**Background**

Schools and university labs build small robot arms and legs from our catalogue kit. They need a stronger joint: a servo motor for a serial bus, supplied with its two brackets so that joints can be chained end to end. Students jam joints, overload them and repair them, so it has to survive that on a classroom bench.

**Goals**

- 35 kg cm (3.43 N m) at 12 V for up to 2 s when jammed, with the load anywhere on the moving bracket's mounting face.
- 0.83 N m continuously, from no more than 12 W.
- At least 450 deg/s unloaded at 12 V.
- Swing of at least 120 degrees each way with brackets fitted.
- Absolute angle over the whole turn, in steps of 0.1 degree or finer. Play at the output no more than 0.5 degree.
- A worn gear can be changed with a screwdriver and fingers.

**Constraints**

- 3,000 a year.
- With both brackets in line: at most 22 mm wide, 65 mm along the shaft and 75 mm tall, over screw heads. At most 135 g.
- Both brackets bolt to kit parts by four M3 screws on a 14 mm circle, at 45 degrees. The moving one also takes four M3 at 30 x 10 mm.
- The output shaft takes the 25-tooth servo horns that customers own: 5.9 mm spline, M3 centre screw.
- 9 to 12.6 V and half-duplex serial at 1 Mbit/s, by the kit's three-wire leads with 2 mm pitch plugs (signal, supply, ground), in and out.
- Dry indoor rooms. The joint may sink when power is cut. The host fuses the supply and makes the emergency stop.
- We have a machine shop with sheet-metal work, printing, gear cutting and assembly. Outside suppliers offer castings, forgings, plastic, rubber and metal mouldings, springs, heat treatment, coatings and electronics.

---

## What a jammed student arm does to the joint

The jam sets the strength. I put the moving bracket's web 29 mm from the axis, so a load there can reach 3.43 / 0.029 = 118 N. A longer arm gives the same torque with less force. Continuous running, at 0.83 N m, is about a quarter of that.

The case is 20 mm wide, 40 tall and 40 along the shaft, with the output axis 10 below its top.

| Choice | Taken | Weighed against | Why that loses |
|---|---|---|---|
| Link support | both ends of the case | driven side only | with the load mid-web, the deck bearing sees about 260 N, against 151 with both ends held |
| Reduction | four spur meshes | three | each needs 7.2:1; a 12-tooth, 0.4 module last pinion then wants an 87-tooth wheel, 35 mm across |
| Gear axes | folded back | in a row | centres add to 39.9 mm, and the joint grows to about 86 mm tall |
| Case split | across the shaft | lengthwise halves | every bearing seat would be split |
| Case material | aluminium | moulded plastic | a stall puts 23 W into the winding, and plastic would insulate it |
| Angle sensor | magnet and Hall chip | potentiometer | its track has a gap, so no whole turn |

## A ratio between 370 and 427

The motor is a bought coreless one, 17 mm across: 32,000 rpm at 12 V, 1.75 ohm. It gives 12 V / 3,351 rad/s = 3.58 mN m/A. I hold the winding to 3.6 A, of which 0.15 A turns the motor itself. At an estimated 75% train efficiency, 3.43 N m needs at least 370:1. The speed target allows at most 32,000 / 75 = 427:1.

54/9 x 52/13 x 54/12 x 42/12 gives 378:1. The output then gets 3.45 A x 3.58 x 378 x 0.75 = 3.50 N m, at 508 deg/s unloaded.

## Folding the train into a 17.8 mm room

The first gear runs loose on the third pinion's shaft, 10.8 mm below the output. The second runs on a 1.5 mm pin only 0.35 mm from the motor's axis. That pin would stand in the motor pinion's way, so a hood on the case covers the pinion and holds the pin, and the second wheel is a cup that turns over it. The motor ends up 20.25 mm below the output.

From the motor outwards, the tangential tooth loads at stall, leaving friction aside, are about 7, 28, 121 and 408 N. The first two meshes are toughened steel at module 0.3, with faces of 1 and 2 mm. The last two are case-hardened, and the last has module 0.4 and a 4.6 mm face.

A hob can't cut a pinion hard against a larger wheel. The three wheels that share an axis with a pinion are therefore cut alone and pressed on that pinion's turned-down teeth, which grip like a knurl. The third wheel is case-hardened like its pinion, so there the teeth can't bite. Whether friction holds the 0.98 N m at stall has to be worked out, or the wheel's hole left soft.

## Bearings that see the link as well as the gear

The last mesh pushes with 408 / cos 20 = 435 N. Its middle lies 12.1 mm from the deck bearing, on a span of 17.1, so the front bearing takes 308 N and the deck bearing 127.

With the load in the middle of the web, half of it, 59 N, hangs outside the front bearing and can add 85 N there, 393 N in all. Over the driven leg, the whole 118 N makes that 478 N. Near the ends of the swing the link adds to the deck bearing's load instead. At 135 degrees that one takes 151 N with the load in the middle, and 176 N with it over the driven leg. So the front bearing is an NSK 696, rated 670 N, and the deck bearing an NSK 684A, rated 225. The smaller 618/6 and MR84 would see 487 and 165 N, against ratings of 440 and 140. The 696 is 1.5 mm wider than the 618/6, which sets each horn 1.5 mm further out.

The other leg turns on a 4.92 mm stub on the rear cover, through a bronze bush with a land 2 mm long. With the whole load over that leg it bears 118 / (5 x 2) = 12 MPa. The idler horn floats 0.3 mm each way, to take up the span of the bent bracket.

## Brackets that go on last

The horns' hubs measure 56.6 mm across, and the moving legs are 52.6 apart inside. Closed holes would have to be sprung over the hubs, so the legs end in open forks, 8.4 mm wide, and slide on. Three M3 screws hold each side. The driven side takes the whole torque: 3,430 / (3 x 7) = 163 N a screw.

The fixed bracket has two M2 screws in each cover, 20 mm below the axis. With 118 N in the middle of the moving web, 49 mm above them, each takes 118 x 49 / (4 x 7) = 207 N, about 100 MPa on an M2's 2.07 mm². Its web stands 5.5 mm off the case, for the heads of the kit's screws.

Both webs twist too. With the load mid-web, each fixed leg brings its web up to 118 x 66.5 / 2 = 3,920 N mm, or 3,920 / (0.31 x 20 x 2²) = 158 MPa in a plain strip. The whole load over the idler leg can send 3,430 N mm, 138 MPa, through the moving web. 5052-H32 yields in shear at about 110 MPa, so both need thicker sheet or flanges, sized before release.

## Pieces and how they are made

| Pieces | Material | Process | What it asks of the shape |
|---|---|---|---|
| Middle case, front and rear covers | aluminium 6061-T6 | milled, anodised | all features open to the front or rear |
| Motor pinion, first pinion, first and second wheels | alloy steel 42CrMo4 | turned, hobbed | room for the hob to run out |
| Second and third pinions, third wheel | case-hardening steel 16MnCr5 | turned, hobbed, hardened, fits ground | the same |
| Output gear with shaft | case-hardening steel 16MnCr5 | metal injection moulded, wheel hobbed, hardened, ground | even walls, hence a cored centre |
| Deck, cover and idler bushes | phosphor bronze | turned | round shapes only |
| Magnet cup | brass C360 | turned | two bores in line |
| Lead terminals | brass C360 | turned | one hole, tapped right through |
| Horns | aluminium 6061-T6 | turned; driven one broached | spline open at the back |
| Brackets | aluminium 5052-H32, 2 mm | laser-cut, bent, anodised | inside bends of 2 mm |
| Control board | FR4, four layers | etched, reflowed | notch round the motor |
| Insulating film | PET | die-cut | flat |

The output spline is moulded because it ends at the 6 mm journal, 0.5 mm from the front bearing. A hob cutting it would run on into the bearing's seat.

## Sensor, current and leads

The magnet sits on the shaft's inner end, 2.2 mm from the board, facing a 12-bit Hall chip. Two side-entry sockets look out of the case's sides. With the link at 90 degrees there are 17 mm between case and web for plug and lead. No lead inside crosses the joint, but the kit's lead to the next joint does, and its slack over the swing is still to be worked out. Two leads, soldered to the motor's tags, run over the film to the back of the board. There each ends in an eye under an M2 screw, which bears the 3.6 A and lets go with a screwdriver. These screws are brass, as steel so near the magnet would bend its field.

At stall the winding takes 3.6² x 1.75 = 22.7 W, or 1.9 A from 12 V before bridge losses. The sockets bear 3 A, but a joint that moves at full current can draw up to 3.6 A, which the firmware must prevent.

## Together, and apart on a school bench

1. The motor, with its pinion bonded on and its leads soldered on, goes in from the rear and is screwed to the deck.
2. Deck bearing, bush and pin are seated. The greased gears drop in from the front, then the output shaft. Its magnet cup is 3.9 mm across and passes the 4 mm bearing.
3. The front cover goes on with its bearing and bush, then the board, the motor's leads with their two screws, and the rear cover. Four M2 x 28 screws clamp all three shells.
4. Fixed bracket, horns and moving bracket follow.

To reach the gears, brackets and horns come off, then the four long screws and the front cover. For the motor pinion, the rear cover comes off too. Two screws free the leads from the board and two more free the motor from the deck, so that motor, pinion and leads change as one spare. Leads soldered to the board would call for an iron.

## Verdict on each target

| Target | Result |
|---|---|
| 3.43 N m for 2 s | missed as drawn: the brackets' webs would yield and must be stiffened. The rest is to be tested: 3.50 N m rests on the 75%, and below 73.5% the current must rise. The winding's heat is still to be worked out. The bearings hold on paper, even with the load over the driven leg: 478 N on the front one, rated 670, and 176 N on the deck one, rated 225 |
| 0.83 N m from 12 W | to be tested: 0.97 A, 12 W with the board, so no margin; heating too. Missed at full speed on 12.6 V, with 12.2 W before the board, unless the firmware holds the motor to 12 V |
| 450 deg/s | to be tested: 508, less gear drag and the motor's tolerance; if they take over 58, it needs a faster motor |
| 120 degrees each way | met: limit set at 135, with 2 mm between web and case |
| 0.1 degree steps, whole turn | met, 360 / 4096 = 0.088 |
| 0.5 degree play | to be tested; estimate 0.45 with the horn clamped fast. Its spline's 0.02 mm adds 0.4 if the clamp slips, so the clamp's grip must be worked out or the spline fitted closer |
| 22 x 65 x 75 mm | met as drawn, 20 x 61.6 x 66.5 |
| 135 g | about 124 g as drawn, to be weighed with the stiffer webs |
| Kit screws, horns, leads | screws met, but the fixed bracket must be bolted down before the servo goes in, as only 5.5 mm is free above its web; horns and plugs to be tried for fit |
| 9 to 12.6 V, 1 Mbit/s | to be tested |
| Gear change by hand | met as drawn, to be tried: the motor pinion changes with its motor, by four screws once the case is open, and the other gears lift out by hand |
| 3,000 a year | processes suit it; not costed |

Weak spots I accept, except where I name a change:

- The last mesh's flanks come close to their static limit at stall (about 2,300 MPa, estimated), and students will jam it often. A sudden stop adds the rotor's momentum, not reckoned here. This stays open: the life in jams has to be worked out, and the mesh made wider or coarser if it falls short.
- The current limit, the 2 s cut-off and the swing limit are firmware, still to be written. Should it hang in a jam, the case could burn a student's hand, so the motor's lead needs a thermal cut-out, its temperature to be found by test. It must lie on the motor and stay open until the supply is cut, or the joint would start again by itself as it cools. There is no mechanical stop; the web would meet the case at about 139 degrees.
- Either motor lead fits either terminal. Swapped after a repair, they would drive the joint away from its target at full force. The board must therefore be printed red and black beside the terminals, which isn't in the model yet. At each switch-on the firmware, still to be written, must also give the motor a weak pulse, and stay off if the joint turns the wrong way.
- A chain fed from one end passes all its current through the first socket. Two joints stalled together would overload it, so the board has an electronic fuse behind each socket. It opens at 3 A, whichever way the current runs, and stays open until the supply is cut. A chain that has to draw more, even one of two joints, needs more than one feed, all of them behind the host's fuse and emergency stop.

The model below doesn't have the thermal cut-out, so safety in a jam with hung firmware is missed. The cut-out's temperature, its type and its place on the motor have to be worked out, and I won't release the joint until it is in.

design.py (build123d, millimetres) builds the pieces and their assembly, and ends with product, the parts list, where each made piece names the folder of its shop programs. Its other words: bodies: what moves as one, the first standing still; joins: how the copies of a body hold; joints: a tree, each at 0 in the pose drawn; couples: gears, screws, belts and cables; cables: drawn only; order: each copy with the way it comes from, and how far; show: about six seconds of the product at work; stands: false if it is held, hung or bolted down; mounted: what a wall, door or bench holds; yearly: how many are made in a year; spec: the ratings, loads, sizes and flows of such a product; drives: what moves each axis; tools: tool points with their payload. Part 1 of 2:

FILE: design.py
"""Dual-shaft serial bus servo, 12 V, 35 kg cm, with a moving and a fixed U bracket."""
import math
from collections import namedtuple

from build123d import *


# The servo's own frame: origin on the output axis in the middle of the case, z toward the driven horn, y up.
# Names that end in _Z are levels in that frame.

# ---- case
CASE_W, CASE_H, CASE_L = 20, 40, 40
CASE_R = 2  # long edges
AXIS_DROP = 10  # output axis below the top of the case
CASE_Y = AXIS_DROP - CASE_H / 2  # middle of the outline
FACE_Z = CASE_L / 2
DECK_Z = 4.7  # front seam and top of the gear deck
SEAM_Z = -12.8  # rear seam
EDGE = 0.3  # chamfer of outer edges and lead-in of seats
SMALL_EDGE = 0.15  # lead-in of pin holes and small gears
ROOM_R = 8.9  # half the width of the gear room and the board room
LIP_R, LIP_BORE_R, LIP_H = ROOM_R - 0.03, 7.9, 0.8  # lips that locate the covers
CORNER_IN = 2.5  # case screws from the sides
CORNERS = [(x * (CASE_W / 2 - CORNER_IN), CASE_Y + y * (CASE_H / 2 - CORNER_IN)) for x in (-1, 1) for y in (-1, 1)]
CASE_SCREW_L, CASE_SCREW_Z, CASE_SCREW_SINK_D = 28, -18.5, 3.7
CASE_TAP_DEPTH = 5.6
WINDOW_Y, WINDOW_W, WINDOW_H = -4.5, 8.3, 5.2
CLEAR = {1.6: 1.8, 2: 2.2, 3: 3.2}  # clearance holes
PITCH = {1.6: 0.35, 2: 0.4, 3: 0.5}
TAP_RUN = 0.8  # core hole below a blind thread

# ---- gear train: 54/9 x 52/13 x 54/12 x 42/12 = 378
Gear = namedtuple("Gear", "module teeth shift tip")
PRESSURE_ANGLE = 20
MOTOR_PINION, WHEEL_1 = Gear(0.3, 9, 0.5, 3.45), Gear(0.3, 54, -0.5, 16.5)
PINION_1, WHEEL_2 = Gear(0.3, 13, 0.5, 4.8), Gear(0.3, 52, -0.33, 16)
PINION_2, WHEEL_3 = Gear(0.3, 12, 0.5, 4.5), Gear(0.3, 54, -0.82, 16.3)
PINION_3, OUTPUT_WHEEL = Gear(0.4, 12, 0.5, 6), Gear(0.4, 42, -0.5, 17.2)
RATIO = math.prod(w.teeth / p.teeth for p, w in ((MOTOR_PINION, WHEEL_1), (PINION_1, WHEEL_2), (PINION_2, WHEEL_3), (PINION_3, OUTPUT_WHEEL)))
BACKLASH = 0.01  # taken off each gear's teeth
GREASE = "lithium gear grease with MoS2, NLGI 2, -40 to 130 C"  # 0.5 g in all, on teeth, journals, pin, front bearing and idler
MIDDLE_Y = -OUTPUT_WHEEL.module * (OUTPUT_WHEEL.teeth + PINION_3.teeth) / 2
MOTOR_Y = MIDDLE_Y - WHEEL_1.module * (WHEEL_1.teeth + MOTOR_PINION.teeth) / 2
PIN_Y = MIDDLE_Y - 9.8  # the shifts bring the second and the third mesh to this one distance
AXIS, MIDDLE, MOTOR, PIN_AT = ([(0, y)] for y in (0, MIDDLE_Y, MOTOR_Y, PIN_Y))
# A wheel is pressed on its pinion's turned-down teeth, which grip like a straight knurl, up to the step of the full teeth
Stub = namedtuple("Stub", "d length press")  # d is the wheel's hole, and the stub is larger by press
STUB_1, STUB_2, STUB_3 = Stub(4.3, 1, 0.03), Stub(4, 1.1, 0.03), Stub(5.3, 2.5, 0.025)
PRESS, LIGHT_PRESS = 0.02, 0.018
END_PLAY = 0.1
# The third pinion is cut on its own shaft, which runs in two bronze bushes and carries the first gear loose
Bush = namedtuple("Bush", "bore d length")
DECK_BUSH, COVER_BUSH = Bush(2.5, 3.5, 1.6), Bush(3, 4.2, 2.3)
JOURNAL_PLAY, JOURNAL_SHORT, JOURNAL_ROOT_R, COLLAR_D, THRUST_D = 0.032, 0.15, 0.3, 3.4, 4  # the play before the bushes close in their reamed seats
DECK_BUSH_Z = 2.7
REAM_SHORT, REAM_STOCK = 0.5, 0.1  # the foot of each bush's seat stays unreamed, and the bush's pilot stands free in it
PILOT_D, PILOT_L = 3.3, 0.6  # the first pinion stands in the mouth of the bush's seat until the shaft is in
BORE_1, BORE_EDGE = 2.51, 0.3
GEAR_1_Z = DECK_BUSH_Z + DECK_BUSH.length + PILOT_L
PINION_1_L, GEAR_3_Z, PINION_3_L = 3.6, 9.7, 7.3
HIGH_ROOF_Z = GEAR_3_Z + PINION_3_L + 2 * END_PLAY
PINION_3_ROOM_R = 3.4
# The second gear is a cup that runs on a pin, between two shims, over a hood round the motor pinion
PIN_D, PIN_L, PIN_LEAD, PIN_Z = 1.5, 8, 0.3, 6.6
PIN_HEADROOM = 0.4  # in the cover, over a pin of nominal length; the seat's floor keeps the pin in the hood
COVER_PLAY, BORE_2 = 0.005, 1.53  # the bore as reamed, before the wheel's press closes it
SHIM_D, SHIM_T, SHIM_PLAY = 3, 0.2, 0.05
HOOD_D, HOOD_UNDER_Z, HOOD_Z, HOOD_R = 6.4, 6.2, 8.1, 0.5
HOOD_RELIEF_R, PINION_ROOM_D = 8.4, 4  # the first wheel drops straight past the hood
GEAR_2_Z, PINION_2_L, MOTOR_PINION_L = HOOD_Z + SHIM_T, 4.1, 1.3
CUP_DEPTH, CUP_FACE, CUP_BORE, CUP_D = 2.1, 2, 7, 10
LOW_ROOF_Z = GEAR_2_Z + PINION_2_L + SHIM_T + END_PLAY
PIN_END_Z = PIN_Z + PIN_L + PIN_HEADROOM

# ---- output shaft and its bearings
Bearing = namedtuple("Bearing", "bore d width")
FRONT_BEARING, INNER_BEARING = Bearing(6, 15, 5), Bearing(4, 9, 4)  # NSK 696, static rating 670 N; NSK 684AZZ, 225 N
FRONT_BEARING_Z, INNER_BEARING_Z = HIGH_ROOF_Z, 0.6
SEAT_PRESS = 0.01  # N7
FRONT_SEAT_D, INNER_SEAT_D = FRONT_BEARING.d - SEAT_PRESS, INNER_BEARING.d - SEAT_PRESS
FRONT_LIP_D, INNER_LIP_D = 13, 7.8
SHIELD_D, SHIELD_GAP = 6.3, 0.1  # the cover shields the open front bearing, clear of its inner ring
NOSE_D, NOSE_H = 17.4, 2.8  # boss round the front bearing, behind the horn
OUTPUT_WHEEL_Z, OUTPUT_FACE = 12.4, 4.6
SHAFT_D, SHAFT_COLLAR_D, SHAFT_SHOULDER_Z = 4.8, 7.4, FRONT_BEARING_Z - END_PLAY
SHAFT_TAIL_D, SHAFT_TAIL_Z, SHAFT_STEP_Z = 2.5, -2.2, 0.4
SPLINE_Z, SPLINE_END_Z, SHAFT_END_Z, SHAFT_PILOT_D = 22.7, 26.4, 26.8, 5.2
SPLINE_TEETH, SPLINE_D, SPLINE_ROOT_D, SPLINE_TIP, SPLINE_GAP = 25, 5.9, 5.4, 0.14, 0.1  # the 25T servo spline: a vee serration, with its lands at tip and root
SPLINE_PLAY, FLANK_PLAY = 0.03, 0.02  # the horn pushes on by hand, and the centre screw clamps it
SHAFT_ROOT_R, SHAFT_CORE_D = 0.3, 2.3  # the centre hole is cored down to the wheel, which keeps the moulded wall even
CENTRE_TAP_DEPTH, STUB_TAP_DEPTH = 5.5, 6.5
MAGNET_D, MAGNET_T, MAGNET_Z, GLUE_GAP = 3, 2, -4.5, 0.05
MAGNET_CUP_D = INNER_BEARING.bore - 0.1  # passes the deck bearing, so that the gears lift out by hand

# ---- motor
MOTOR_D, MOTOR_L, MOTOR_Z = 17, 18.5, 2.3
MOTOR_PILOT_D, MOTOR_PILOT_H, MOTOR_CAP_D, MOTOR_CAP_H = 6, 1, 9, 1.5
MOTOR_SHAFT_D, MOTOR_SHAFT_E, MOTOR_HOLES, MOTOR_TAP_DEPTH = 1.5, 3.6, 10, 2.6
MOTOR_FLAT, BOND_GAP = 0.2, 0.02  # the pinion slips on the shaft's flat, down to its shoulder, with retaining compound
MOTOR_RPM = 32000
MOTOR_BORE_D, MOTOR_SEAT_D, MOTOR_SEAT_H = 17.1, 6.02, 1.2
TAG_X, TAG_Y, TAG_W, TAG_T, TAG_H = 2.5, 5.5, 1.4, 0.3, 1.6
MOTOR_HOLE_DROP = 10  # degrees; the two holes are not opposite, so the motor bolts in one way only
MOTOR_THREADS = [(s * MOTOR_HOLES / 2 * math.cos(math.radians(MOTOR_HOLE_DROP)), -MOTOR_HOLES / 2 * math.sin(math.radians(MOTOR_HOLE_DROP))) for s in (-1, 1)]
MOTOR_SCREWS = [(x, MOTOR_Y + y) for x, y in MOTOR_THREADS]
SMALL_SCREW_L = 4

# ---- board and its room
BOARD_Z, BOARD_T, BOARD_GAP = -7.7, 1, 0.2
LEDGE_Z, BAY_Z = BOARD_Z + BOARD_T, -0.1
EAR_Y, EAR_R = -13.5, 1.6  # lower end of the board room
BAY_TOP_Y, BAY_SIDE_Y, BAY_END_Y, BAY_END_W, BAY_R = 7.7, -8.9, -10.7, 8.4, 1.6
BAY_HALF_W = ROOM_R - BOARD_GAP
BOARD_SCREWS = [(s * 6.5, -11.2) for s in (-1, 1)]
BOARD_TAP_DEPTH, BOARD_NOTCH_R = 3.6, 8.9
PEGS = [(s * (ROOM_R - EAR_R), EAR_Y + EAR_R) for s in (-1, 1)]
PEG_D = 2 * EAR_R - 0.06
LEAD_PADS = [(s * 4.8, 4) for s in (-1, 1)]
LEAD_HOLE_D, LEAD_D, LEAD_BEND_R = 3.3, 1, 3.6
# The motor's leads end in eyes, which are screwed to tapped terminals in the board
TERMINAL_D, TERMINAL_L, TERMINAL_RIM_D, TERMINAL_RIM_T = 3.2, 4, 4.4, 0.5
EYE_D, EYE_T, EYE_REACH, EYE_BARREL_D, EYE_BARREL_L = 4.4, 0.5, 3, 1.6, 3
EYE_Z = BOARD_Z - TERMINAL_RIM_T
REAR_FLOOR_Z, MOTOR_ROOM_R = -16.6, 8.7
TRENCH_W, TRENCH_Y, TRENCH_Z = 10, -7, -18.5  # takes the brush cap and the leads
FILM_T, FILM_GAP = 0.2, 0.2
# Socket: TE HPI, with the sizes and holes of JST PH; 3 pins at 2 mm, side entry
SOCKET_W, SOCKET_H, SOCKET_L, SOCKET_WALL, SOCKET_DEPTH, SOCKET_SLOT = 7.9, 4.8, 6, 0.5, 4.85, 2.7
SOCKET_PITCH, SOCKET_REACH, SOCKET_HEEL, SOCKET_RECESS = 2, 6.25, 1.35, 0.8
SOCKET_PIN, SOCKET_PIN_H, SOCKET_PIN_L, SOCKET_TAIL, SOCKET_HOLE_D = 0.5, 3, 5.5, 3.4, 0.75
SOCKET_X = CASE_W / 2 - SOCKET_RECESS - SOCKET_REACH  # row of pins

# ---- horns
HORN_D, HORN_T, HORN_Z = 19, 2.5, 23.8  # the driven horn's back and its screws' tips run clear of the nose
HUB_D, HUB_H = 8, 2
HORN_BACK = 0.5  # a bevelled back, which gives the threads a length of one diameter
HORN_PILOT_D = 5.45
BOLT_CIRCLE = 14  # of horns, legs and webs: the 25T disc horn's pattern
HUB_Z = HORN_Z + HORN_T + HUB_H
IDLER_FLOAT = 0.3  # each way, for the span of the bent bracket
BUSH_BORE, BUSH_D, BUSH_FLANGE_D, BUSH_FLANGE_T = 5, 6.5, 8, 0.5
IDLER_PLAY, BUSH_LAND, BUSH_RELIEF_D = 0.08, 2, 5.3  # a short land under the leg lets the horn follow a bend that is 1.5 degrees off
IDLER_STUB_D, IDLER_SHOULDER_D = BUSH_BORE - IDLER_PLAY, 8
IDLER_SHOULDER_H, IDLER_END_Z = HORN_Z - HORN_BACK - BUSH_FLANGE_T - IDLER_FLOAT - FACE_Z, HUB_Z + IDLER_FLOAT
WASHER_D, WASHER_T = 7, 0.5

# ---- brackets
SHEET, BRACKET_W = 2, 20
BEND_R = 2
AXIS_HEIGHT, REACH = 37.5, 29  # from the axis to the outer faces of the fixed and the moving web
FIXED_SPAN, MOVING_SPAN = CASE_L + 2 * SHEET, 2 * (HORN_Z + HORN_T + SHEET)
MOUNT_Y = -20  # the fixed legs' pattern below the axis
MOUNT_HOLES = [(s * BOLT_CIRCLE / 2, MOUNT_Y) for s in (-1, 1)]
MOUNT_TAP_DEPTH = 3.7
LEG_HOLE_D, FIXED_WEB_HOLE_D, MOVING_WEB_HOLE_D = 8, 6, 8
WEB_GRID = (30, 10)
FORK_W, FORK_PAST = 8.4, 4.2
FORK_TIP_R = (BRACKET_W - FORK_W) / 4
HEADS = {1.6: (3, 1.1), 2: (3.5, 1.4), 3: (5, 2.1)}  # small pan heads: across, high
BRACKET_SCREW_L, CENTRE_SCREW_L = 5, 6
SWING = 135

BASE = (Align.CENTER, Align.CENTER, Align.MIN)


# ---- sketches and features that several pieces share

def root_d(gear):
    return gear.module * (gear.teeth - 2.5 + 2 * gear.shift)


def tooth_flanks(gear):
    """For each tooth, its rising and its falling involute flank as points; the first tooth lies on +x."""
    angle = math.radians(PRESSURE_ANGLE)
    pitch_r = gear.module * gear.teeth / 2
    base_r = pitch_r * math.cos(angle)
    thick = gear.module * (math.pi / 2 + 2 * gear.shift * math.tan(angle)) - BACKLASH

    def half(r):
        roll = math.acos(min(base_r / r, 1))
        return thick / (2 * pitch_r) + math.tan(angle) - angle - math.tan(roll) + roll

    root, tip = root_d(gear) / 2, gear.tip / 2
    start = max(root, base_r)
    radii = [root] * (start > root) + [start + (tip - start) * (k / 4) ** 2 for k in range(5)]
    turns = [math.tau * k / gear.teeth for k in range(gear.teeth)]
    return [[[(r * math.cos(t + side * half(r)), r * math.sin(t + side * half(r))) for r in radii] for side in (-1, 1)] for t in turns]


def toothed(gear):
    teeth = tooth_flanks(gear)
    with BuildSketch() as outline:
        with BuildLine():
            for (rising, falling), (following, _) in zip(teeth, teeth[1:] + teeth[:1]):
                for flank in (rising, falling):
                    if len(flank) > 5:
                        Line(*flank[:2])
                    Spline(*flank[-5:])
                for a, b, d in ((rising[-1], falling[-1], gear.tip), (falling[0], following[0], root_d(gear))):
                    ThreePointArc(a, (Vector(a) + Vector(b)).normalized() * d / 2, b)
        make_face()
    return outline.sketch


def serration(flank_play=0.0, tip_play=0.0):
    """The 25T section; with play, the hole that takes it."""
    pitch, root, tip = math.tau / SPLINE_TEETH, SPLINE_ROOT_D / 2, SPLINE_D / 2
    foot, crest = (pitch - (SPLINE_GAP - flank_play) / root) / 2, (SPLINE_TIP + flank_play) / tip / 2
    crest -= (foot - crest) * tip_play / (tip - root)
    corners = ((root, -foot), (tip + tip_play, -crest), (tip + tip_play, crest), (root, foot))
    with BuildSketch() as outline:
        Polygon([(r * math.cos(k * pitch + t), r * math.sin(k * pitch + t)) for k in range(SPLINE_TEETH) for r, t in corners], align=None)
    return outline.sketch


def spline_hole():
    with BuildSketch() as outline:
        add(serration(FLANK_PLAY, SPLINE_PLAY))
        Circle(HORN_PILOT_D / 2)
    return outline.sketch


def flatted(gap=0.0):
    """The end of the motor's shaft, its flat toward +x; with a gap, the pinion's hole."""
    with BuildSketch() as outline:
        Circle((MOTOR_SHAFT_D + gap) / 2)
        with Locations(((MOTOR_SHAFT_D + gap) / 2 - MOTOR_FLAT, 0)):
            Rectangle(MOTOR_SHAFT_D, 2 * MOTOR_SHAFT_D, align=(Align.MIN, Align.CENTER), mode=Mode.SUBTRACT)
    return outline.sketch


def turned(*points):
    """A half section, (diameter, z) point by point, to revolve about z."""
    with BuildSketch(Plane.XZ) as section:
        with BuildLine():
            Polyline([(d / 2, z) for d, z in points], close=True)
        make_face()
    return section.sketch


def case_outline(z):
    with BuildSketch(Plane.XY.offset(z)) as outline:
        with Locations((0, CASE_Y)):
            RectangleRounded(CASE_W, CASE_H, CASE_R)
    return outline.sketch


def stadium(z, radius, top_y, bottom_y):
    with BuildSketch(Plane.XY.offset(z)) as outline:
        with Locations((0, (top_y + bottom_y) / 2)):
            SlotCenterToCenter(top_y - bottom_y, 2 * radius, rotation=90)
    return outline.sketch


def half_ring(z, y, way):
    """A lip round the upper (way 1) or lower (way -1) end of a room."""
    with BuildSketch(Plane.XY.offset(z)) as outline:
        with Locations((0, y)):
            Circle(LIP_R)
            Circle(LIP_BORE_R, mode=Mode.SUBTRACT)
            Rectangle(CASE_W, CASE_W, align=(Align.CENTER, Align.MIN if way > 0 else Align.MAX), mode=Mode.INTERSECT)
    return outline.sketch


def hood(z):
    with BuildSketch(Plane.XY.offset(z)) as outline:
        with Locations(PIN_AT):
            Circle(HOOD_D / 2)
        with Locations(MIDDLE):
            Circle(HOOD_RELIEF_R, mode=Mode.SUBTRACT)
        fillet(outline.vertices().group_by(Axis.Y)[-1], HOOD_R)
    return outline.sketch


def board_room(z, gap=0):
    with BuildSketch(Plane.XY.offset(z)) as outline:
        Rectangle(2 * (ROOM_R - gap), -EAR_Y - gap, align=(Align.CENTER, Align.MAX))
        fillet(outline.vertices().group_by(Axis.Y)[0], EAR_R)
        Circle(ROOM_R - gap)
    return outline.sketch


def bay(z):
    """The room in front of the board; it leaves a ledge at the top and one under each screw."""
    with BuildSketch(Plane.XY.offset(z)) as outline:
        Rectangle(2 * BAY_HALF_W, -BAY_SIDE_Y, align=(Align.CENTER, Align.MAX))
        Rectangle(BAY_END_W, -BAY_END_Y, align=(Align.CENTER, Align.MAX))
        fillet(outline.vertices().filter_by(lambda v: abs(v.Y - BAY_SIDE_Y) < 0.01 and abs(v.X) > BAY_HALF_W - 0.01), BAY_R)
        Circle(BAY_HALF_W)
        with Locations((0, BAY_TOP_Y)):
            Rectangle(CASE_W, CASE_W, align=(Align.CENTER, Align.MIN), mode=Mode.SUBTRACT)
        fillet(outline.vertices().group_by(Axis.Y)[-1], BAY_R)
        fillet(outline.vertices().group_by(Axis.Y)[0], BAY_R)
    return outline.sketch


def bore(places, d, mouth, end, lead=0.0):
    """Solids to cut flat-ended holes from level mouth to level end, with a lead-in."""
    way = math.copysign(1, end - mouth)
    rim = [(d + 2 * lead, mouth), (d, mouth + way * lead)] if lead else [(d, mouth)]
    with BuildPart(mode=Mode.PRIVATE) as hole:
        revolve(turned((0, mouth), *rim, (d, end), (0, end)), Axis.Z)
    return [Pos(x, y) * hole.part for x, y in places]


def bush_seat(size, mouth, floor):
    """A blind seat on the third pinion's axis, reamed down to its foot."""
    foot = floor - math.copysign(REAM_SHORT, floor - mouth)
    return bore(MIDDLE, size.d, mouth, foot, SMALL_EDGE) + bore(MIDDLE, size.d - REAM_STOCK, foot, floor)


def tapped(places, d, mouth, depth):
    """Blind threads, depth signed along z, each with its core hole and drill point beyond."""
    way, core = math.copysign(1, depth), d - PITCH[d]
    end = mouth + depth + way * TAP_RUN
    with BuildPart(mode=Mode.PRIVATE) as hole:
        revolve(turned((0, mouth), (d, mouth), (d, mouth + depth), (core, mouth + depth), (core, end), (0, end + way * 0.18 * core)), Axis.Z)
    return [Pos(x, y) * hole.part for x, y in places]


# ---- case

def make_front_cover():
    with BuildPart() as cover:
        extrude(case_outline(DECK_Z), FACE_Z - DECK_Z)
        chamfer(cover.edges().group_by(Axis.Z)[-1], EDGE)
        with Locations((0, 0, FACE_Z)):
            Cylinder(NOSE_D / 2, NOSE_H, align=BASE)
        chamfer(cover.edges().group_by(Axis.Z)[-1], EDGE)
        # gear room, deeper over the output wheel and its pinion
        extrude(stadium(DECK_Z, ROOM_R, 0, 2 * CASE_Y), LOW_ROOF_Z - DECK_Z, mode=Mode.SUBTRACT)
        chamfer(cover.faces().sort_by(Axis.Z)[0].inner_wires()[0].edges(), EDGE)
        add(bore(AXIS, 2 * ROOM_R, LOW_ROOF_Z, HIGH_ROOF_Z), mode=Mode.SUBTRACT)
        extrude(stadium(LOW_ROOF_Z, PINION_3_ROOM_R, 0, MIDDLE_Y), HIGH_ROOF_Z - LOW_ROOF_Z, mode=Mode.SUBTRACT)
        # seats of bearing, bush and pin
        seat_end = FRONT_BEARING_Z + FRONT_BEARING.width
        add(bore(AXIS, FRONT_SEAT_D, FRONT_BEARING_Z, seat_end, EDGE), mode=Mode.SUBTRACT)
        add(bore(AXIS, FRONT_LIP_D, seat_end, seat_end + SHIELD_GAP), mode=Mode.SUBTRACT)
        add(bore(AXIS, SHIELD_D, seat_end, FACE_Z + NOSE_H), mode=Mode.SUBTRACT)
        add(bush_seat(COVER_BUSH, HIGH_ROOF_Z, HIGH_ROOF_Z + COVER_BUSH.length), mode=Mode.SUBTRACT)
        add(bore(PIN_AT, PIN_D + COVER_PLAY, LOW_ROOF_Z, PIN_END_Z, EDGE), mode=Mode.SUBTRACT)
        add(tapped(CORNERS, 2, DECK_Z, CASE_TAP_DEPTH), mode=Mode.SUBTRACT)
        add(tapped(MOUNT_HOLES, 2, FACE_Z, -MOUNT_TAP_DEPTH), mode=Mode.SUBTRACT)
    return cover.part


def make_middle_case():
    with BuildPart() as case:
        extrude(case_outline(SEAM_Z), DECK_Z - SEAM_Z)
        # gear deck: two lips, the hood, and the seats of bush, pin and bearing
        extrude(half_ring(DECK_Z, 0, 1), LIP_H)
        extrude(half_ring(DECK_Z, 2 * CASE_Y, -1), LIP_H)
        extrude(hood(DECK_Z), HOOD_Z - DECK_Z)
        add(bush_seat(DECK_BUSH, DECK_Z, DECK_BUSH_Z), mode=Mode.SUBTRACT)
        add(bore(PIN_AT, PIN_D, HOOD_Z, PIN_Z, SMALL_EDGE), mode=Mode.SUBTRACT)
        add(bore(AXIS, INNER_SEAT_D, DECK_Z, INNER_BEARING_Z, EDGE), mode=Mode.SUBTRACT)
        add(bore(AXIS, INNER_LIP_D, DECK_Z, BAY_Z), mode=Mode.SUBTRACT)
        # motor bore, pilot and pinion room
        add(bore(MOTOR, MOTOR_BORE_D, SEAM_Z, MOTOR_Z, EDGE), mode=Mode.SUBTRACT)
        add(bore(MOTOR, MOTOR_SEAT_D, MOTOR_Z, MOTOR_Z + MOTOR_SEAT_H), mode=Mode.SUBTRACT)
        add(bore(MOTOR, PINION_ROOM_D, MOTOR_Z, HOOD_UNDER_Z), mode=Mode.SUBTRACT)
        add(bore(MOTOR_SCREWS, CLEAR[1.6], DECK_Z, MOTOR_Z), mode=Mode.SUBTRACT)
        # board room
        extrude(board_room(SEAM_Z), LEDGE_Z - SEAM_Z, mode=Mode.SUBTRACT)
        extrude(bay(LEDGE_Z), BAY_Z - LEDGE_Z, mode=Mode.SUBTRACT)
        add(tapped(BOARD_SCREWS, 1.6, LEDGE_Z, BOARD_TAP_DEPTH), mode=Mode.SUBTRACT)
        # socket windows
        with Locations((0, WINDOW_Y, SEAM_Z)):
            Box(CASE_W, WINDOW_W, WINDOW_H, align=BASE, mode=Mode.SUBTRACT)
        add(bore(CORNERS, CLEAR[2], SEAM_Z, DECK_Z), mode=Mode.SUBTRACT)
    return case.part


def make_rear_cover():
    with BuildPart() as cover:
        extrude(case_outline(-FACE_Z), SEAM_Z + FACE_Z)
        chamfer(cover.edges().group_by(Axis.Z)[0], EDGE)
        # idler stub
        shoulder = -FACE_Z - IDLER_SHOULDER_H
        revolve(turned((0, -FACE_Z), (IDLER_SHOULDER_D, -FACE_Z), (IDLER_SHOULDER_D, shoulder), (IDLER_STUB_D, shoulder),
                       (IDLER_STUB_D, EDGE - IDLER_END_Z), (IDLER_STUB_D - 2 * EDGE, -IDLER_END_Z), (0, -IDLER_END_Z)), Axis.Z)
        add(tapped(AXIS, 3, -IDLER_END_Z, STUB_TAP_DEPTH), mode=Mode.SUBTRACT)
        # lip and pegs that enter the board room
        extrude(half_ring(SEAM_Z, 0, 1), LIP_H)
        with Locations([(x, y, SEAM_Z) for x, y in PEGS]):
            Cylinder(PEG_D / 2, LIP_H, align=BASE)
        chamfer(cover.edges().group_by(Axis.Z)[-1], EDGE)
        # room for the leads and the motor's end
        extrude(stadium(REAR_FLOOR_Z, LIP_BORE_R, 0, WINDOW_Y / 2), SEAM_Z - REAR_FLOOR_Z, mode=Mode.SUBTRACT)
        add(bore(MOTOR, 2 * MOTOR_ROOM_R, SEAM_Z, REAR_FLOOR_Z), mode=Mode.SUBTRACT)
        extrude(stadium(TRENCH_Z, TRENCH_W / 2, TRENCH_Y, MOTOR_Y), SEAM_Z - TRENCH_Z, mode=Mode.SUBTRACT)
        add(bore(CORNERS, CLEAR[2], SEAM_Z, -FACE_Z), mode=Mode.SUBTRACT)
        add(bore(CORNERS, CASE_SCREW_SINK_D, -FACE_Z, CASE_SCREW_Z), mode=Mode.SUBTRACT)
        add(bore(MOUNT_HOLES, 2, -FACE_Z, REAR_FLOOR_Z), mode=Mode.SUBTRACT)
    return cover.part


def make_insulating_film():
    with BuildPart() as film:
        extrude(stadium(0, TRENCH_W / 2 - FILM_GAP, TRENCH_Y - MOTOR_Y, 0), FILM_T)
    return film.part


# ---- gears

def make_motor_pinion():
    with BuildPart() as pinion:
        extrude(toothed(MOTOR_PINION), MOTOR_PINION_L)
        extrude(flatted(BOND_GAP), MOTOR_PINION_L, mode=Mode.SUBTRACT)
    return pinion.part


def stub_section(gear, stub):
    """From the stub's lead-in to the full teeth."""
    d = stub.d + stub.press
    return [(d - 2 * SMALL_EDGE, 0), (d, SMALL_EDGE), (d, stub.length), (gear.tip, stub.length)]


def stub_teeth(gear, stub, length):
    with BuildPart(mode=Mode.PRIVATE) as teeth:
        extrude(toothed(gear), length)
        revolve(turned(*stub_section(gear, stub)[:-1], (gear.tip + 1, stub.length), (gear.tip + 1, 0)), Axis.Z, mode=Mode.SUBTRACT)
    return teeth.part


def make_first_pinion():
    with BuildPart() as pinion:
        add(stub_teeth(PINION_1, STUB_1, PINION_1_L))
        with Locations((0, 0, -PILOT_L)):
            Cylinder(PILOT_D / 2, PILOT_L, align=BASE)
        add(bore(AXIS, BORE_1, PINION_1_L, -PILOT_L, BORE_EDGE), mode=Mode.SUBTRACT)
    return pinion.part


def make_second_pinion():
    with BuildPart() as pinion:
        add(stub_teeth(PINION_2, STUB_2, PINION_2_L))
        add(bore(AXIS, BORE_2, 0, PINION_2_L, SMALL_EDGE), mode=Mode.SUBTRACT)
    return pinion.part


# the third pinion's shaft, from the underside of its stub
LOW_JOURNAL_D, HIGH_JOURNAL_D = DECK_BUSH.bore - JOURNAL_PLAY, COVER_BUSH.bore - JOURNAL_PLAY
LOW_END, COLLAR_END = DECK_BUSH_Z + JOURNAL_SHORT - GEAR_3_Z, GEAR_1_Z + PINION_1_L + END_PLAY - GEAR_3_Z
THRUST_END, HIGH_END = HIGH_ROOF_Z - END_PLAY - GEAR_3_Z, HIGH_ROOF_Z + COVER_BUSH.length - JOURNAL_SHORT - GEAR_3_Z


def make_third_pinion():
    with BuildPart() as pinion:
        revolve(turned((0, LOW_END), (LOW_JOURNAL_D - 2 * SMALL_EDGE, LOW_END), (LOW_JOURNAL_D, LOW_END + SMALL_EDGE), (LOW_JOURNAL_D, COLLAR_END),
                       (COLLAR_D, COLLAR_END), (COLLAR_D, PINION_3_L), (THRUST_D, PINION_3_L), (THRUST_D, THRUST_END), (HIGH_JOURNAL_D, THRUST_END),
                       (HIGH_JOURNAL_D, HIGH_END - SMALL_EDGE), (HIGH_JOURNAL_D - 2 * SMALL_EDGE, HIGH_END), (0, HIGH_END)), Axis.Z)
        fillet(pinion.edges().filter_by_position(Axis.Z, COLLAR_END - 0.01, COLLAR_END + 0.01).sort_by(SortBy.LENGTH)[0], JOURNAL_ROOT_R)
        add(stub_teeth(PINION_3, STUB_3, PINION_3_L))
    return pinion.part


def flat_wheel(gear, stub):
    with BuildPart() as wheel:
        extrude(toothed(gear), stub.length)
        Hole(stub.d / 2)
    return wheel.part


def make_first_wheel():
    return flat_wheel(WHEEL_1, STUB_1)


def make_second_wheel():
    with BuildPart() as wheel:
        extrude(Pos(0, 0, -CUP_DEPTH) * toothed(WHEEL_2), CUP_FACE)
        with Locations((0, 0, -CUP_DEPTH)):
            Cylinder(CUP_D / 2, CUP_DEPTH + STUB_2.length, align=BASE)
        add(bore(AXIS, CUP_BORE, -CUP_DEPTH, 0), mode=Mode.SUBTRACT)
        Hole(STUB_2.d / 2)
    return wheel.part


def make_third_wheel():
    return flat_wheel(WHEEL_3, STUB_3)


def bush_section(size):
    """Pilot, lead-in and seat."""
    d = size.d + LIGHT_PRESS
    return [(d - 2 * SMALL_EDGE, 0), (d - 2 * SMALL_EDGE, REAM_SHORT), (d, REAM_SHORT + SMALL_EDGE), (d, size.length)]


def make_bush(size):
    """Goes into its seat at z = 0; the journal enters at the other end."""
    with BuildPart() as bush:
        revolve(turned((0, 0), *bush_section(size), (0, size.length)), Axis.Z)
        add(bore(AXIS, size.bore, size.length, 0, SMALL_EDGE), mode=Mode.SUBTRACT)
    return bush.part


def make_deck_bush():
    return make_bush(DECK_BUSH)


def make_cover_bush():
    return make_bush(COVER_BUSH)


def splined_end():
    """The serration, with a lead-in on its teeth, and the pilot that bears on the horn's floor."""
    with BuildPart(mode=Mode.PRIVATE) as end:
        extrude(Pos(0, 0, SPLINE_Z) * serration(), SPLINE_END_Z - SPLINE_Z)
        revolve(turned((SHAFT_PILOT_D, SPLINE_END_Z), (SPLINE_D + 1, SPLINE_END_Z), (SPLINE_D + 1, SPLINE_END_Z - (SPLINE_D + 1 - SHAFT_PILOT_D) / 2)), Axis.Z, mode=Mode.SUBTRACT)
        with Locations((0, 0, SPLINE_END_Z)):
            Cylinder(SHAFT_PILOT_D / 2, SHAFT_END_Z - SPLINE_END_Z, align=BASE)
    return end.part


def make_output_gear():
    wheel_top, journal_top = OUTPUT_WHEEL_Z + OUTPUT_FACE, INNER_BEARING_Z + INNER_BEARING.width
    with BuildPart() as gear:
        revolve(turned((0, SHAFT_TAIL_Z), (SHAFT_TAIL_D - 2 * EDGE, SHAFT_TAIL_Z), (SHAFT_TAIL_D, SHAFT_TAIL_Z + EDGE), (SHAFT_TAIL_D, SHAFT_STEP_Z),
                       (INNER_BEARING.bore - 2 * SMALL_EDGE, SHAFT_STEP_Z), (INNER_BEARING.bore, SHAFT_STEP_Z + SMALL_EDGE), (INNER_BEARING.bore, journal_top),
                       (SHAFT_D, journal_top), (SHAFT_D, wheel_top), (SHAFT_COLLAR_D, wheel_top), (SHAFT_COLLAR_D, SHAFT_SHOULDER_Z),
                       (FRONT_BEARING.bore, SHAFT_SHOULDER_Z), (FRONT_BEARING.bore, SPLINE_Z), (0, SPLINE_Z)), Axis.Z)
        extrude(Pos(0, 0, OUTPUT_WHEEL_Z) * toothed(OUTPUT_WHEEL), OUTPUT_FACE)
        fillet(gear.edges().filter_by(GeomType.CIRCLE).filter_by_position(Axis.Z, OUTPUT_WHEEL_Z, OUTPUT_WHEEL_Z).filter_by(lambda e: e.is_closed), SHAFT_ROOT_R)
        add(splined_end())
        add(bore(AXIS, SHAFT_CORE_D, SHAFT_END_Z, wheel_top), mode=Mode.SUBTRACT)
        add(tapped(AXIS, 3, SHAFT_END_Z, -CENTRE_TAP_DEPTH), mode=Mode.SUBTRACT)
    return gear.part


def make_magnet_cup():
    length, grip, pocket = SHAFT_STEP_Z - MAGNET_Z, SHAFT_TAIL_D - PRESS, MAGNET_D + GLUE_GAP
    with BuildPart() as cup:
        revolve(turned((pocket, 0), (MAGNET_CUP_D - 2 * SMALL_EDGE, 0), (MAGNET_CUP_D, SMALL_EDGE), (MAGNET_CUP_D, length - SMALL_EDGE),
                       (MAGNET_CUP_D - 2 * SMALL_EDGE, length), (grip, length), (grip, MAGNET_T), (pocket, MAGNET_T)), Axis.Z)
    return cup.part


# ---- horns; z = 0 is the back edge of the rim

def horn_section():
    top = HORN_T + HUB_H
    return [(HORN_D - 2 * HORN_BACK, -HORN_BACK), (HORN_D, 0), (HORN_D, HORN_T - SMALL_EDGE),
            (HORN_D - 2 * SMALL_EDGE, HORN_T), (HUB_D, HORN_T), (HUB_D, top - SMALL_EDGE), (HUB_D - 2 * SMALL_EDGE, top)]


def make_driven_horn():
    with BuildPart() as horn:
        revolve(turned((0, -HORN_BACK), *horn_section(), (0, HORN_T + HUB_H)), Axis.Z)
        Hole(CLEAR[3] / 2)
        add(bore(AXIS, HORN_PILOT_D, -HORN_BACK, SHAFT_END_Z - HORN_Z, EDGE), mode=Mode.SUBTRACT)
        extrude(Pos(0, 0, -HORN_BACK) * spline_hole(), SPLINE_END_Z - HORN_Z + HORN_BACK + END_PLAY, mode=Mode.SUBTRACT)
        with PolarLocations(BOLT_CIRCLE / 2, 4):
            Hole(3 / 2)
    return horn.part


def make_idler_horn():
    with BuildPart() as horn:
        revolve(turned((0, -HORN_BACK), *horn_section(), (0, HORN_T + HUB_H)), Axis.Z)
        add(bore(AXIS, BUSH_D, -HORN_BACK, HORN_T + HUB_H, EDGE), mode=Mode.SUBTRACT)
        with PolarLocations(BOLT_CIRCLE / 2, 4):
            Hole(3 / 2)
    return horn.part


def make_idler_bush():
    length, d = HORN_BACK + HORN_T + HUB_H, BUSH_D + PRESS
    with BuildPart() as bush:
        revolve(turned((BUSH_RELIEF_D, -BUSH_FLANGE_T), (BUSH_FLANGE_D, -BUSH_FLANGE_T), (BUSH_FLANGE_D, 0), (d, 0), (d, length - SMALL_EDGE),
                       (d - 2 * SMALL_EDGE, length), (BUSH_BORE, length), (BUSH_BORE, length - BUSH_LAND), (BUSH_RELIEF_D, length - BUSH_LAND)), Axis.Z)
    return bush.part


# ---- brackets; the web's outer face lies on z = 0 and the legs stand up

def channel(span, height):
    with BuildSketch(Plane.XZ) as section:
        with Locations((0, height)):
            RectangleRounded(span, 2 * height, BEND_R + SHEET)
            RectangleRounded(span - 2 * SHEET, 2 * (height - SHEET), BEND_R, mode=Mode.SUBTRACT)
    return section.sketch


def make_fixed_bracket():
    centre = AXIS_HEIGHT + MOUNT_Y
    with BuildPart() as bracket:
        extrude(channel(FIXED_SPAN, AXIS_HEIGHT), BRACKET_W / 2, both=True)
        with BuildSketch(Plane.YZ):
            Rectangle(BRACKET_W, centre, align=(Align.CENTER, Align.MIN))
            with Locations((0, centre)):
                Circle(BRACKET_W / 2)
                Circle(LEG_HOLE_D / 2, mode=Mode.SUBTRACT)
                with PolarLocations(BOLT_CIRCLE / 2, 4):
                    Circle(CLEAR[2] / 2, mode=Mode.SUBTRACT)
        extrude(amount=FIXED_SPAN, both=True, mode=Mode.INTERSECT)
        Hole(FIXED_WEB_HOLE_D / 2)
        with PolarLocations(BOLT_CIRCLE / 2, 4, 45):
            Hole(CLEAR[3] / 2)
    return bracket.part


def make_moving_bracket():
    tips = REACH + FORK_PAST - FORK_TIP_R
    with BuildPart() as bracket:
        extrude(channel(MOVING_SPAN, AXIS_HEIGHT), BRACKET_W / 2, both=True)
        with BuildSketch(Plane.YZ):
            Rectangle(BRACKET_W, tips, align=(Align.CENTER, Align.MIN))
            with Locations([(s * (BRACKET_W / 2 - FORK_TIP_R), tips) for s in (-1, 1)]):
                Circle(FORK_TIP_R)
            with Locations((0, REACH)):
                Circle(FORK_W / 2, mode=Mode.SUBTRACT)
                Rectangle(FORK_W, FORK_W, align=(Align.CENTER, Align.MIN), mode=Mode.SUBTRACT)
                with PolarLocations(BOLT_CIRCLE / 2, 3, 180, 270):
                    Circle(CLEAR[3] / 2, mode=Mode.SUBTRACT)
        extrude(amount=MOVING_SPAN, both=True, mode=Mode.INTERSECT)
        Hole(MOVING_WEB_HOLE_D / 2)
        with PolarLocations(BOLT_CIRCLE / 2, 4, 45):
            Hole(CLEAR[3] / 2)
        with GridLocations(*WEB_GRID, 2, 2):
            Hole(CLEAR[3] / 2)
    return bracket.part


# ---- board

SOCKET_HOLES = [(s * SOCKET_X, WINDOW_Y + k * SOCKET_PITCH) for s in (-1, 1) for k in (-1, 0, 1)]


def make_control_board():
    with BuildPart() as board:
        extrude(board_room(0, BOARD_GAP), BOARD_T)
        for places, d in ((MOTOR, 2 * BOARD_NOTCH_R), (BOARD_SCREWS, CLEAR[1.6]), (SOCKET_HOLES, SOCKET_HOLE_D), (LEAD_PADS, LEAD_HOLE_D)):
            with Locations(places):
                Hole(d / 2)
    return board.part


def make_lead_terminal():
    """Soldered in from the rear, its rim on the board at z = 0."""
    with BuildPart() as terminal:
        Cylinder(TERMINAL_RIM_D / 2, TERMINAL_RIM_T, align=BASE)
        with Locations((0, 0, -TERMINAL_L)):
            Cylinder(TERMINAL_D / 2, TERMINAL_L, align=BASE)
        Hole(2 / 2)
    return terminal.part


# ---- bought parts

def make_socket():
    """Stands on z = 0, its row of pins along x, its mouth toward +y."""
    with BuildPart() as socket:
        with Locations((0, SOCKET_REACH, 0)):
            Box(SOCKET_W, SOCKET_L, SOCKET_H, align=(Align.CENTER, Align.MAX, Align.MIN))
        with Locations([(s * (SOCKET_W - SOCKET_WALL) / 2, -SOCKET_HEEL, 0) for s in (-1, 1)]):
            Box(SOCKET_WALL, SOCKET_L, SOCKET_PIN_H, align=(Align.CENTER, Align.MIN, Align.MIN))
        with Locations((0, SOCKET_REACH, SOCKET_WALL)):
            Box(SOCKET_W - 2 * SOCKET_WALL, SOCKET_DEPTH, SOCKET_H - 2 * SOCKET_WALL, align=(Align.CENTER, Align.MAX, Align.MIN), mode=Mode.SUBTRACT)
            Box(SOCKET_SLOT, SOCKET_DEPTH, SOCKET_H, align=(Align.CENTER, Align.MAX, Align.MIN), mode=Mode.SUBTRACT)  # keyway of the plug
        with Locations([(k * SOCKET_PITCH, 0, SOCKET_PIN_H) for k in (-1, 0, 1)]):
            Box(SOCKET_PIN, SOCKET_L, SOCKET_PIN, mode=Mode.SUBTRACT)
    return socket.part


def make_socket_pin():
    with BuildPart() as pin:
        with Locations((0, 0, -SOCKET_TAIL)):
            Box(SOCKET_PIN, SOCKET_PIN, SOCKET_TAIL + SOCKET_PIN_H + SOCKET_PIN / 2, align=BASE)
        with Locations((0, 0, SOCKET_PIN_H)):
            Box(SOCKET_PIN, SOCKET_PIN_L, SOCKET_PIN, align=(Align.CENTER, Align.MIN, Align.CENTER))
        chamfer(pin.edges().group_by(Axis.Y)[-1], SMALL_EDGE)
    return pin.part


def make_lead_eye():
    """A ring terminal, its crimped barrel bent up beside the screw."""
    with BuildPart() as eye:
        Cylinder(EYE_D / 2, EYE_T, align=BASE)
        Box(EYE_REACH, LEAD_D, EYE_T, align=(Align.MIN, Align.CENTER, Align.MIN))
        with Locations((EYE_REACH, 0, 0)):
            Cylinder(EYE_BARREL_D / 2, EYE_BARREL_L, align=BASE)
        Hole(CLEAR[2] / 2)
    return eye.part


def make_motor():  # front face on z = 0
    with BuildPart() as motor:
        with Locations((0, 0, -MOTOR_L)):
            Cylinder(MOTOR_D / 2, MOTOR_L, align=BASE)
        fillet(motor.edges().filter_by(GeomType.CIRCLE), 0.5)
        Cylinder(MOTOR_PILOT_D / 2, MOTOR_PILOT_H, align=BASE)
        chamfer(motor.edges().group_by(Axis.Z)[-1], EDGE)
        with Locations((0, 0, -MOTOR_L - MOTOR_CAP_H)):
            Cylinder(MOTOR_CAP_D / 2, MOTOR_CAP_H, align=BASE)
        with Locations([(s * TAG_X, TAG_Y, -MOTOR_L - TAG_H) for s in (-1, 1)]):
            Box(TAG_W, TAG_T, TAG_H, align=BASE)
        add(bore(AXIS, MOTOR_SHAFT_D + 0.04, MOTOR_PILOT_H, -MOTOR_L), mode=Mode.SUBTRACT)
        add(bore(MOTOR_THREADS, 1.6, 0, -MOTOR_TAP_DEPTH), mode=Mode.SUBTRACT)
    return motor.part


def make_motor_shaft():
    shoulder = DECK_Z - MOTOR_Z
    with BuildPart() as shaft:
        with Locations((0, 0, END_PLAY - MOTOR_L)):
            Cylinder(MOTOR_SHAFT_D / 2, MOTOR_L + shoulder - END_PLAY, align=BASE)
        extrude(Pos(0, 0, shoulder) * flatted(), MOTOR_SHAFT_E - shoulder)
        chamfer(shaft.edges().group_by(Axis.Z)[-1], SMALL_EDGE)
    return shaft.part


def ring_wall(bearing):
    return 0.12 * (bearing.d - bearing.bore) + 0.12


def make_inner_ring(bearing):
    d = bearing.bore + 2 * ring_wall(bearing)
    with BuildPart() as ring:
        revolve(turned((bearing.bore, 0), (d, 0), (d, bearing.width), (bearing.bore, bearing.width)), Axis.Z)
        chamfer(ring.edges().filter_by(GeomType.CIRCLE).group_by(SortBy.RADIUS)[0], 0.1)
    return ring.part


def make_outer_ring(bearing):
    """With its balls and cage as a sunk band."""
    land, gap, sunk = bearing.d - 2 * ring_wall(bearing), bearing.bore + 2 * ring_wall(bearing) + 0.1, 0.2
    with BuildPart() as ring:
        revolve(turned((gap, sunk), (land, sunk), (land, 0), (bearing.d, 0), (bearing.d, bearing.width), (land, bearing.width),
                       (land, bearing.width - sunk), (gap, bearing.width - sunk)), Axis.Z)
        chamfer(ring.edges().filter_by(GeomType.CIRCLE).group_by(SortBy.RADIUS)[-1], 0.1)
    return ring.part


def make_pin():
    tip = PIN_D - 2 * PIN_LEAD * math.tan(math.radians(15))
    with BuildPart() as pin:
        revolve(turned((0, 0), (tip, 0), (PIN_D, PIN_LEAD), (PIN_D, PIN_L), (0, PIN_L)), Axis.Z)
        fillet(pin.edges().filter_by(GeomType.CIRCLE).sort_by(Axis.Z)[-1], 0.12 * PIN_D)
    return pin.part


def make_washer(hole, d, thick):
    with BuildPart() as washer:
        Cylinder(d / 2, thick, align=BASE)
        Hole(hole / 2)
    return washer.part


def make_magnet():
    with BuildPart() as magnet:
        Cylinder(MAGNET_D / 2, MAGNET_T, align=BASE)
        chamfer(magnet.edges().filter_by(GeomType.CIRCLE), SMALL_EDGE)
    return magnet.part


def make_screw(d, length):
    """Pan head with a cross recess."""
    head, high = HEADS[d]
    with BuildPart() as screw:
        with BuildSketch(Plane.XZ):
            with BuildLine():
                Polyline((0, high), (0, -length), (0.38 * d, -length), (d / 2, 0.12 * d - length), (d / 2, 0), (head / 2, 0), (head / 2, 0.72 * high))
                crown = TangentArc((0, high), (head / 2, 0.72 * high), tangent=(1, 0))
            make_face()
            fillet(vertices().sort_by_distance(crown @ 1)[0], 0.4 * high)
        revolve(axis=Axis.Z)
        for plane in (Plane.XZ, Plane.YZ):
            with BuildSketch(plane):
                Polygon((-0.34 * head, high), (-0.1 * head, 0.2 * high), (0.1 * head, 0.2 * high), (0.34 * head, high), align=None)
            extrude(amount=0.07 * head, both=True, mode=Mode.SUBTRACT)
        with Locations((0, 0, 0.2 * high)):
            Cone(0.08 * head, 0.2 * head, 0.8 * high, align=BASE, mode=Mode.SUBTRACT)
    return screw.part


# ---- places

SERVO = Location((0, 0, AXIS_HEIGHT), (90, 0, 0))
REAR = Rot(0, 180, 0)


def front(x=0.0, y=0.0, z=0.0, turn=0.0):
    return SERVO * Pos(x, y, z) * Rot(0, 0, turn)


def rear(x=0.0, y=0.0, z=0.0, turn=0.0):
    """At that place in the servo, turned to face the rear."""
    return SERVO * Pos(x, y, z) * REAR * Rot(0, 0, turn)


def point(x, y, z):
    return [round(v, 3) for v in front(x, y, z).position]


def meshed(turn, gear, mate, way):
    """The turn at which mate, lying toward way from gear, takes gear's teeth in its gaps."""
    return way + 180 + 180 / mate.teeth - (turn - way) * gear.teeth / mate.teeth

OUTPUT_TURN = -90
GEAR_3_TURN = meshed(OUTPUT_TURN, OUTPUT_WHEEL, PINION_3, -90)
GEAR_2_TURN = meshed(GEAR_3_TURN, WHEEL_3, PINION_2, -90)
GEAR_1_TURN = meshed(GEAR_2_TURN, WHEEL_2, PINION_1, 90)
MOTOR_TURN = meshed(GEAR_1_TURN, WHEEL_1, MOTOR_PINION, -90)
HORN_SCREWS = [(-BOLT_CIRCLE / 2, 0), (0, BOLT_CIRCLE / 2), (BOLT_CIRCLE / 2, 0)]
SHIM_LEVELS = [HOOD_Z, LOW_ROOF_Z - SHIM_T]
SOCKETS = [rear(s * SOCKET_X, WINDOW_Y, BOARD_Z, s * 90) for s in (-1, 1)]

if __name__ == "__main__":
    shim, socket, socket_pin = make_washer(PIN_D + SHIM_PLAY, SHIM_D, SHIM_T), make_socket(), make_socket_pin()
    lead_terminal, lead_eye, lead_screw = make_lead_terminal(), make_lead_eye(), make_screw(2, BRACKET_SCREW_L)
    case_screw, small_screw = make_screw(2, CASE_SCREW_L), make_screw(1.6, SMALL_SCREW_L)
    mount_screw, horn_screw, centre_screw = make_screw(2, BRACKET_SCREW_L), make_screw(3, BRACKET_SCREW_L), make_screw(3, CENTRE_SCREW_L)
    assembly = Compound(children=[
        front() * make_middle_case(),  # Middle case-1
        front() * make_front_cover(),  # Front cover-1
        front() * make_rear_cover(),  # Rear cover-1
        front(0, MOTOR_Y, TRENCH_Z) * make_insulating_film(),  # Insulating film-1
        *[rear(x, y, CASE_SCREW_Z) * case_screw for x, y in CORNERS],  # Case screw
        front(0, MOTOR_Y, MOTOR_Z) * make_motor(),  # Motor-1
        front(0, MOTOR_Y, MOTOR_Z, MOTOR_TURN) * make_motor_shaft(),  # Motor shaft-1
        front(0, MOTOR_Y, DECK_Z, MOTOR_TURN) * make_motor_pinion(),  # Motor pinion-1
        *[front(x, y, DECK_Z) * small_screw for x, y in MOTOR_SCREWS],  # Small screw
        *[rear(x, y, BOARD_Z) * small_screw for x, y in BOARD_SCREWS],  # Small screw
        front(0, MIDDLE_Y, DECK_BUSH_Z) * make_deck_bush(),  # Deck bush-1
        rear(0, MIDDLE_Y, HIGH_ROOF_Z + COVER_BUSH.length) * make_cover_bush(),  # Cover bush-1
        front(0, PIN_Y, PIN_Z) * make_pin(),  # Gear pin-1
        *[front(0, PIN_Y, z) * shim for z in SHIM_LEVELS],  # Shim
        front(0, MIDDLE_Y, GEAR_1_Z, GEAR_1_TURN) * make_first_wheel(),  # First wheel-1
        front(0, MIDDLE_Y, GEAR_1_Z, GEAR_1_TURN) * make_first_pinion(),  # First pinion-1
        front(0, PIN_Y, GEAR_2_Z, GEAR_2_TURN) * make_second_wheel(),  # Second wheel-1
        front(0, PIN_Y, GEAR_2_Z, GEAR_2_TURN) * make_second_pinion(),  # Second pinion-1
        front(0, MIDDLE_Y, GEAR_3_Z, GEAR_3_TURN) * make_third_wheel(),  # Third wheel-1
        front(0, MIDDLE_Y, GEAR_3_Z, GEAR_3_TURN) * make_third_pinion(),  # Third pinion-1
        front(turn=OUTPUT_TURN) * make_output_gear(),  # Output gear-1
        front(z=FRONT_BEARING_Z) * make_outer_ring(FRONT_BEARING),  # Front bearing outer ring-1
        front(z=FRONT_BEARING_Z) * make_inner_ring(FRONT_BEARING),  # Front bearing inner ring-1
        front(z=INNER_BEARING_Z) * make_outer_ring(INNER_BEARING),  # Deck bearing outer ring-1
        front(z=INNER_BEARING_Z) * make_inner_ring(INNER_BEARING),  # Deck bearing inner ring-1
        front(z=MAGNET_Z) * make_magnet_cup(),  # Magnet cup-1
        front(z=MAGNET_Z) * make_magnet(),  # Magnet-1
        front(z=BOARD_Z) * make_control_board(),  # Control board-1
        *[place * socket for place in SOCKETS],  # Socket
        *[place * Pos(k * SOCKET_PITCH, 0, 0) * socket_pin for place in SOCKETS for k in (-1, 0, 1)],  # Socket pin
        *[rear(x, y, BOARD_Z) * lead_terminal for x, y in LEAD_PADS],  # Lead terminal
        *[rear(x, y, EYE_Z, 0 if x > 0 else 180) * lead_eye for x, y in LEAD_PADS],  # Lead eye
        *[rear(x, y, EYE_Z - EYE_T) * lead_screw for x, y in LEAD_PADS],  # Lead screw
        Location((0, 0, 0), (0, 0, 90)) * make_fixed_bracket(),  # Fixed bracket-1
        *[front(x, y, FIXED_SPAN / 2, 15) * mount_screw for x, y in MOUNT_HOLES],  # Mount screw
        *[rear(x, y, -FIXED_SPAN / 2, 15) * mount_screw for x, y in MOUNT_HOLES],  # Mount screw
        front(z=HORN_Z, turn=OUTPUT_TURN) * make_driven_horn(),  # Driven horn-1
        rear(z=-HORN_Z) * make_idler_horn(),  # Idler horn-1
        rear(z=HORN_BACK - HORN_Z) * make_idler_bush(),  # Idler bush-1
        rear(z=-IDLER_END_Z) * make_washer(CLEAR[3], WASHER_D, WASHER_T),  # Idler washer-1
        front(z=HUB_Z) * centre_screw,  # Centre screw-1
        rear(z=-IDLER_END_Z - WASHER_T) * centre_screw,  # Centre screw-2
        Location((0, 0, AXIS_HEIGHT + REACH), (180, 0, 90)) * make_moving_bracket(),  # Moving bracket-1
        *[front(x, y, MOVING_SPAN / 2) * horn_screw for x, y in HORN_SCREWS],  # Horn screw
        *[rear(x, y, -MOVING_SPAN / 2) * horn_screw for x, y in HORN_SCREWS],  # Horn screw
    ])


# ---- product

FORWARD, BACKWARD, UP, DOWN = [0, -1, 0], [0, 1, 0], [0, 0, 1], [0, 0, -1]
ALLOY, SHEET_ALLOY = "aluminium 6061-T6", "aluminium 5052-H32"
GEAR_STEEL, TOUGH_STEEL = "case-hardening steel 16MnCr5", "alloy steel 42CrMo4"
BRONZE = "phosphor bronze"
MOTOR_OHMS, MOTOR_AMPS = 1.75, 3.6  # the winding, and the current that the bridge holds it to
COILS = f"coreless DC motor 17 x 20, shaft 1.5 with a flat, 12 V, {MOTOR_RPM} rpm, {MOTOR_OHMS} ohm"
SOCKET = "header socket TE HPI 440055-3, 3 pins at 2 mm, side entry, 3 A"


def copies(name, *numbers):
    return [f"{name}-{n}" for n in numbers]


def made(name, material, finish, **more):
    return {name: {"folder": name.lower().replace(" ", "_"), "material": material, "finish": finish, **more}}


def thread(male, d, start, end, at=(0, 0)):
    return {"male": male, "d": d, "pitch": PITCH[d], "from": [*at, start], "to": [*at, end]}


def screw_entry(d, length):
    return {"bought": f"pan head screw M{d}x{length}, cross recess, small head, with thread-locking patch", "material": "steel, nickel plated", "finish": "nickel", "threads": [thread(True, d, 0, -length)]}


def bearing_entries(name, kind, bearing, grams):
    bought = {"bought": f"ball bearing {kind}, {bearing.bore} x {bearing.d} x {bearing.width}", "material": "bearing steel", "finish": "ground steel"}
    return {f"{name} outer ring": {**bought, "grams": 0.7 * grams}, f"{name} inner ring": {**bought, "grams": 0.3 * grams}}


def hinge(name, y):
    return {"name": name, "type": "hinge", "on": "case", "moves": name, "at": point(0, y, 0), "axis": FORWARD}


def mesh(follows, drive, pinion, wheel, between):
    return {"follows": follows, "drive": drive, "ratio": -wheel.teeth / pinion.teeth, "between": between}


def put(names, way, travel):
    return {"put": names, "from": way, "travel": travel}


def greased(names, way, travel):
    return {**put(names, way, travel), "grease": GREASE}


def pressed_gear(name):
    return {"group": name.lower() + " gear", "steps": [{"put": [f"{name} pinion-1"]}, put([f"{name} wheel-1"], BACKWARD, 6)]}


def motor_lead(pad, colour):
    """From its eye at the board, over the sockets and along the rear cover's trench, to a tag of the motor."""
    x, y = pad[0] - math.copysign(EYE_REACH, pad[0]), pad[1]
    tag_x, tag_y, tag_z = math.copysign(TAG_X, x), MOTOR_Y + TAG_Y + TAG_T / 2, MOTOR_Z - MOTOR_L - LEAD_D
    return {"d": LEAD_D, "finish": colour, "through": [
        ["case", point(x, y, EYE_Z - EYE_BARREL_L), BACKWARD],
        ["case", point((x + tag_x) / 2, 0, REAR_FLOOR_Z + LEAD_D), DOWN],
        ["case", point(tag_x, tag_y + LEAD_BEND_R, tag_z), DOWN],
        ["case", point(tag_x, tag_y, tag_z), DOWN]]}


product = {
    "name": "Dual-shaft serial bus servo with U brackets",
    "yearly": 3000,
    "pieces": {
        **made("Middle case", ALLOY, "#b81f35 anodised aluminium"),
        **made("Front cover", ALLOY, "#1b1c24 anodised aluminium"),
        **made("Rear cover", ALLOY, "#1b1c24 anodised aluminium"),
        **made("Insulating film", "PET", "clear"),
        **made("Motor pinion", TOUGH_STEEL, "steel"),
        **made("First wheel", TOUGH_STEEL, "steel"),
        **made("First pinion", TOUGH_STEEL, "steel"),
        **made("Second wheel", TOUGH_STEEL, "steel"),
        **made("Second pinion", GEAR_STEEL, "steel"),
        **made("Third wheel", GEAR_STEEL, "steel"),
        **made("Third pinion", GEAR_STEEL, "steel"),
        **made("Output gear", GEAR_STEEL, "steel"),
        **made("Deck bush", BRONZE, "bronze"),
        **made("Cover bush", BRONZE, "bronze"),
        **made("Magnet cup", "brass C360", "brass"),
        **made("Control board", "FR4", "green"),
        **made("Lead terminal", "brass C360", "brass"),
        **made("Driven horn", ALLOY, "aluminium"),
        **made("Idler horn", ALLOY, "aluminium"),
        **made("Idler bush", BRONZE, "bronze"),
        **made("Fixed bracket", SHEET_ALLOY, "#e9eef0 anodised aluminium"),
        **made("Moving bracket", SHEET_ALLOY, "#e9eef0 anodised aluminium"),
        "Motor": {"bought": COILS, "material": "steel, nickel plated", "finish": "nickel", "grams": 21.7,
                  "threads": [thread(False, 1.6, 0, -MOTOR_TAP_DEPTH, at) for at in MOTOR_THREADS]},
        "Motor shaft": {"bought": COILS, "material": "stainless steel", "finish": "steel", "grams": 0.3},
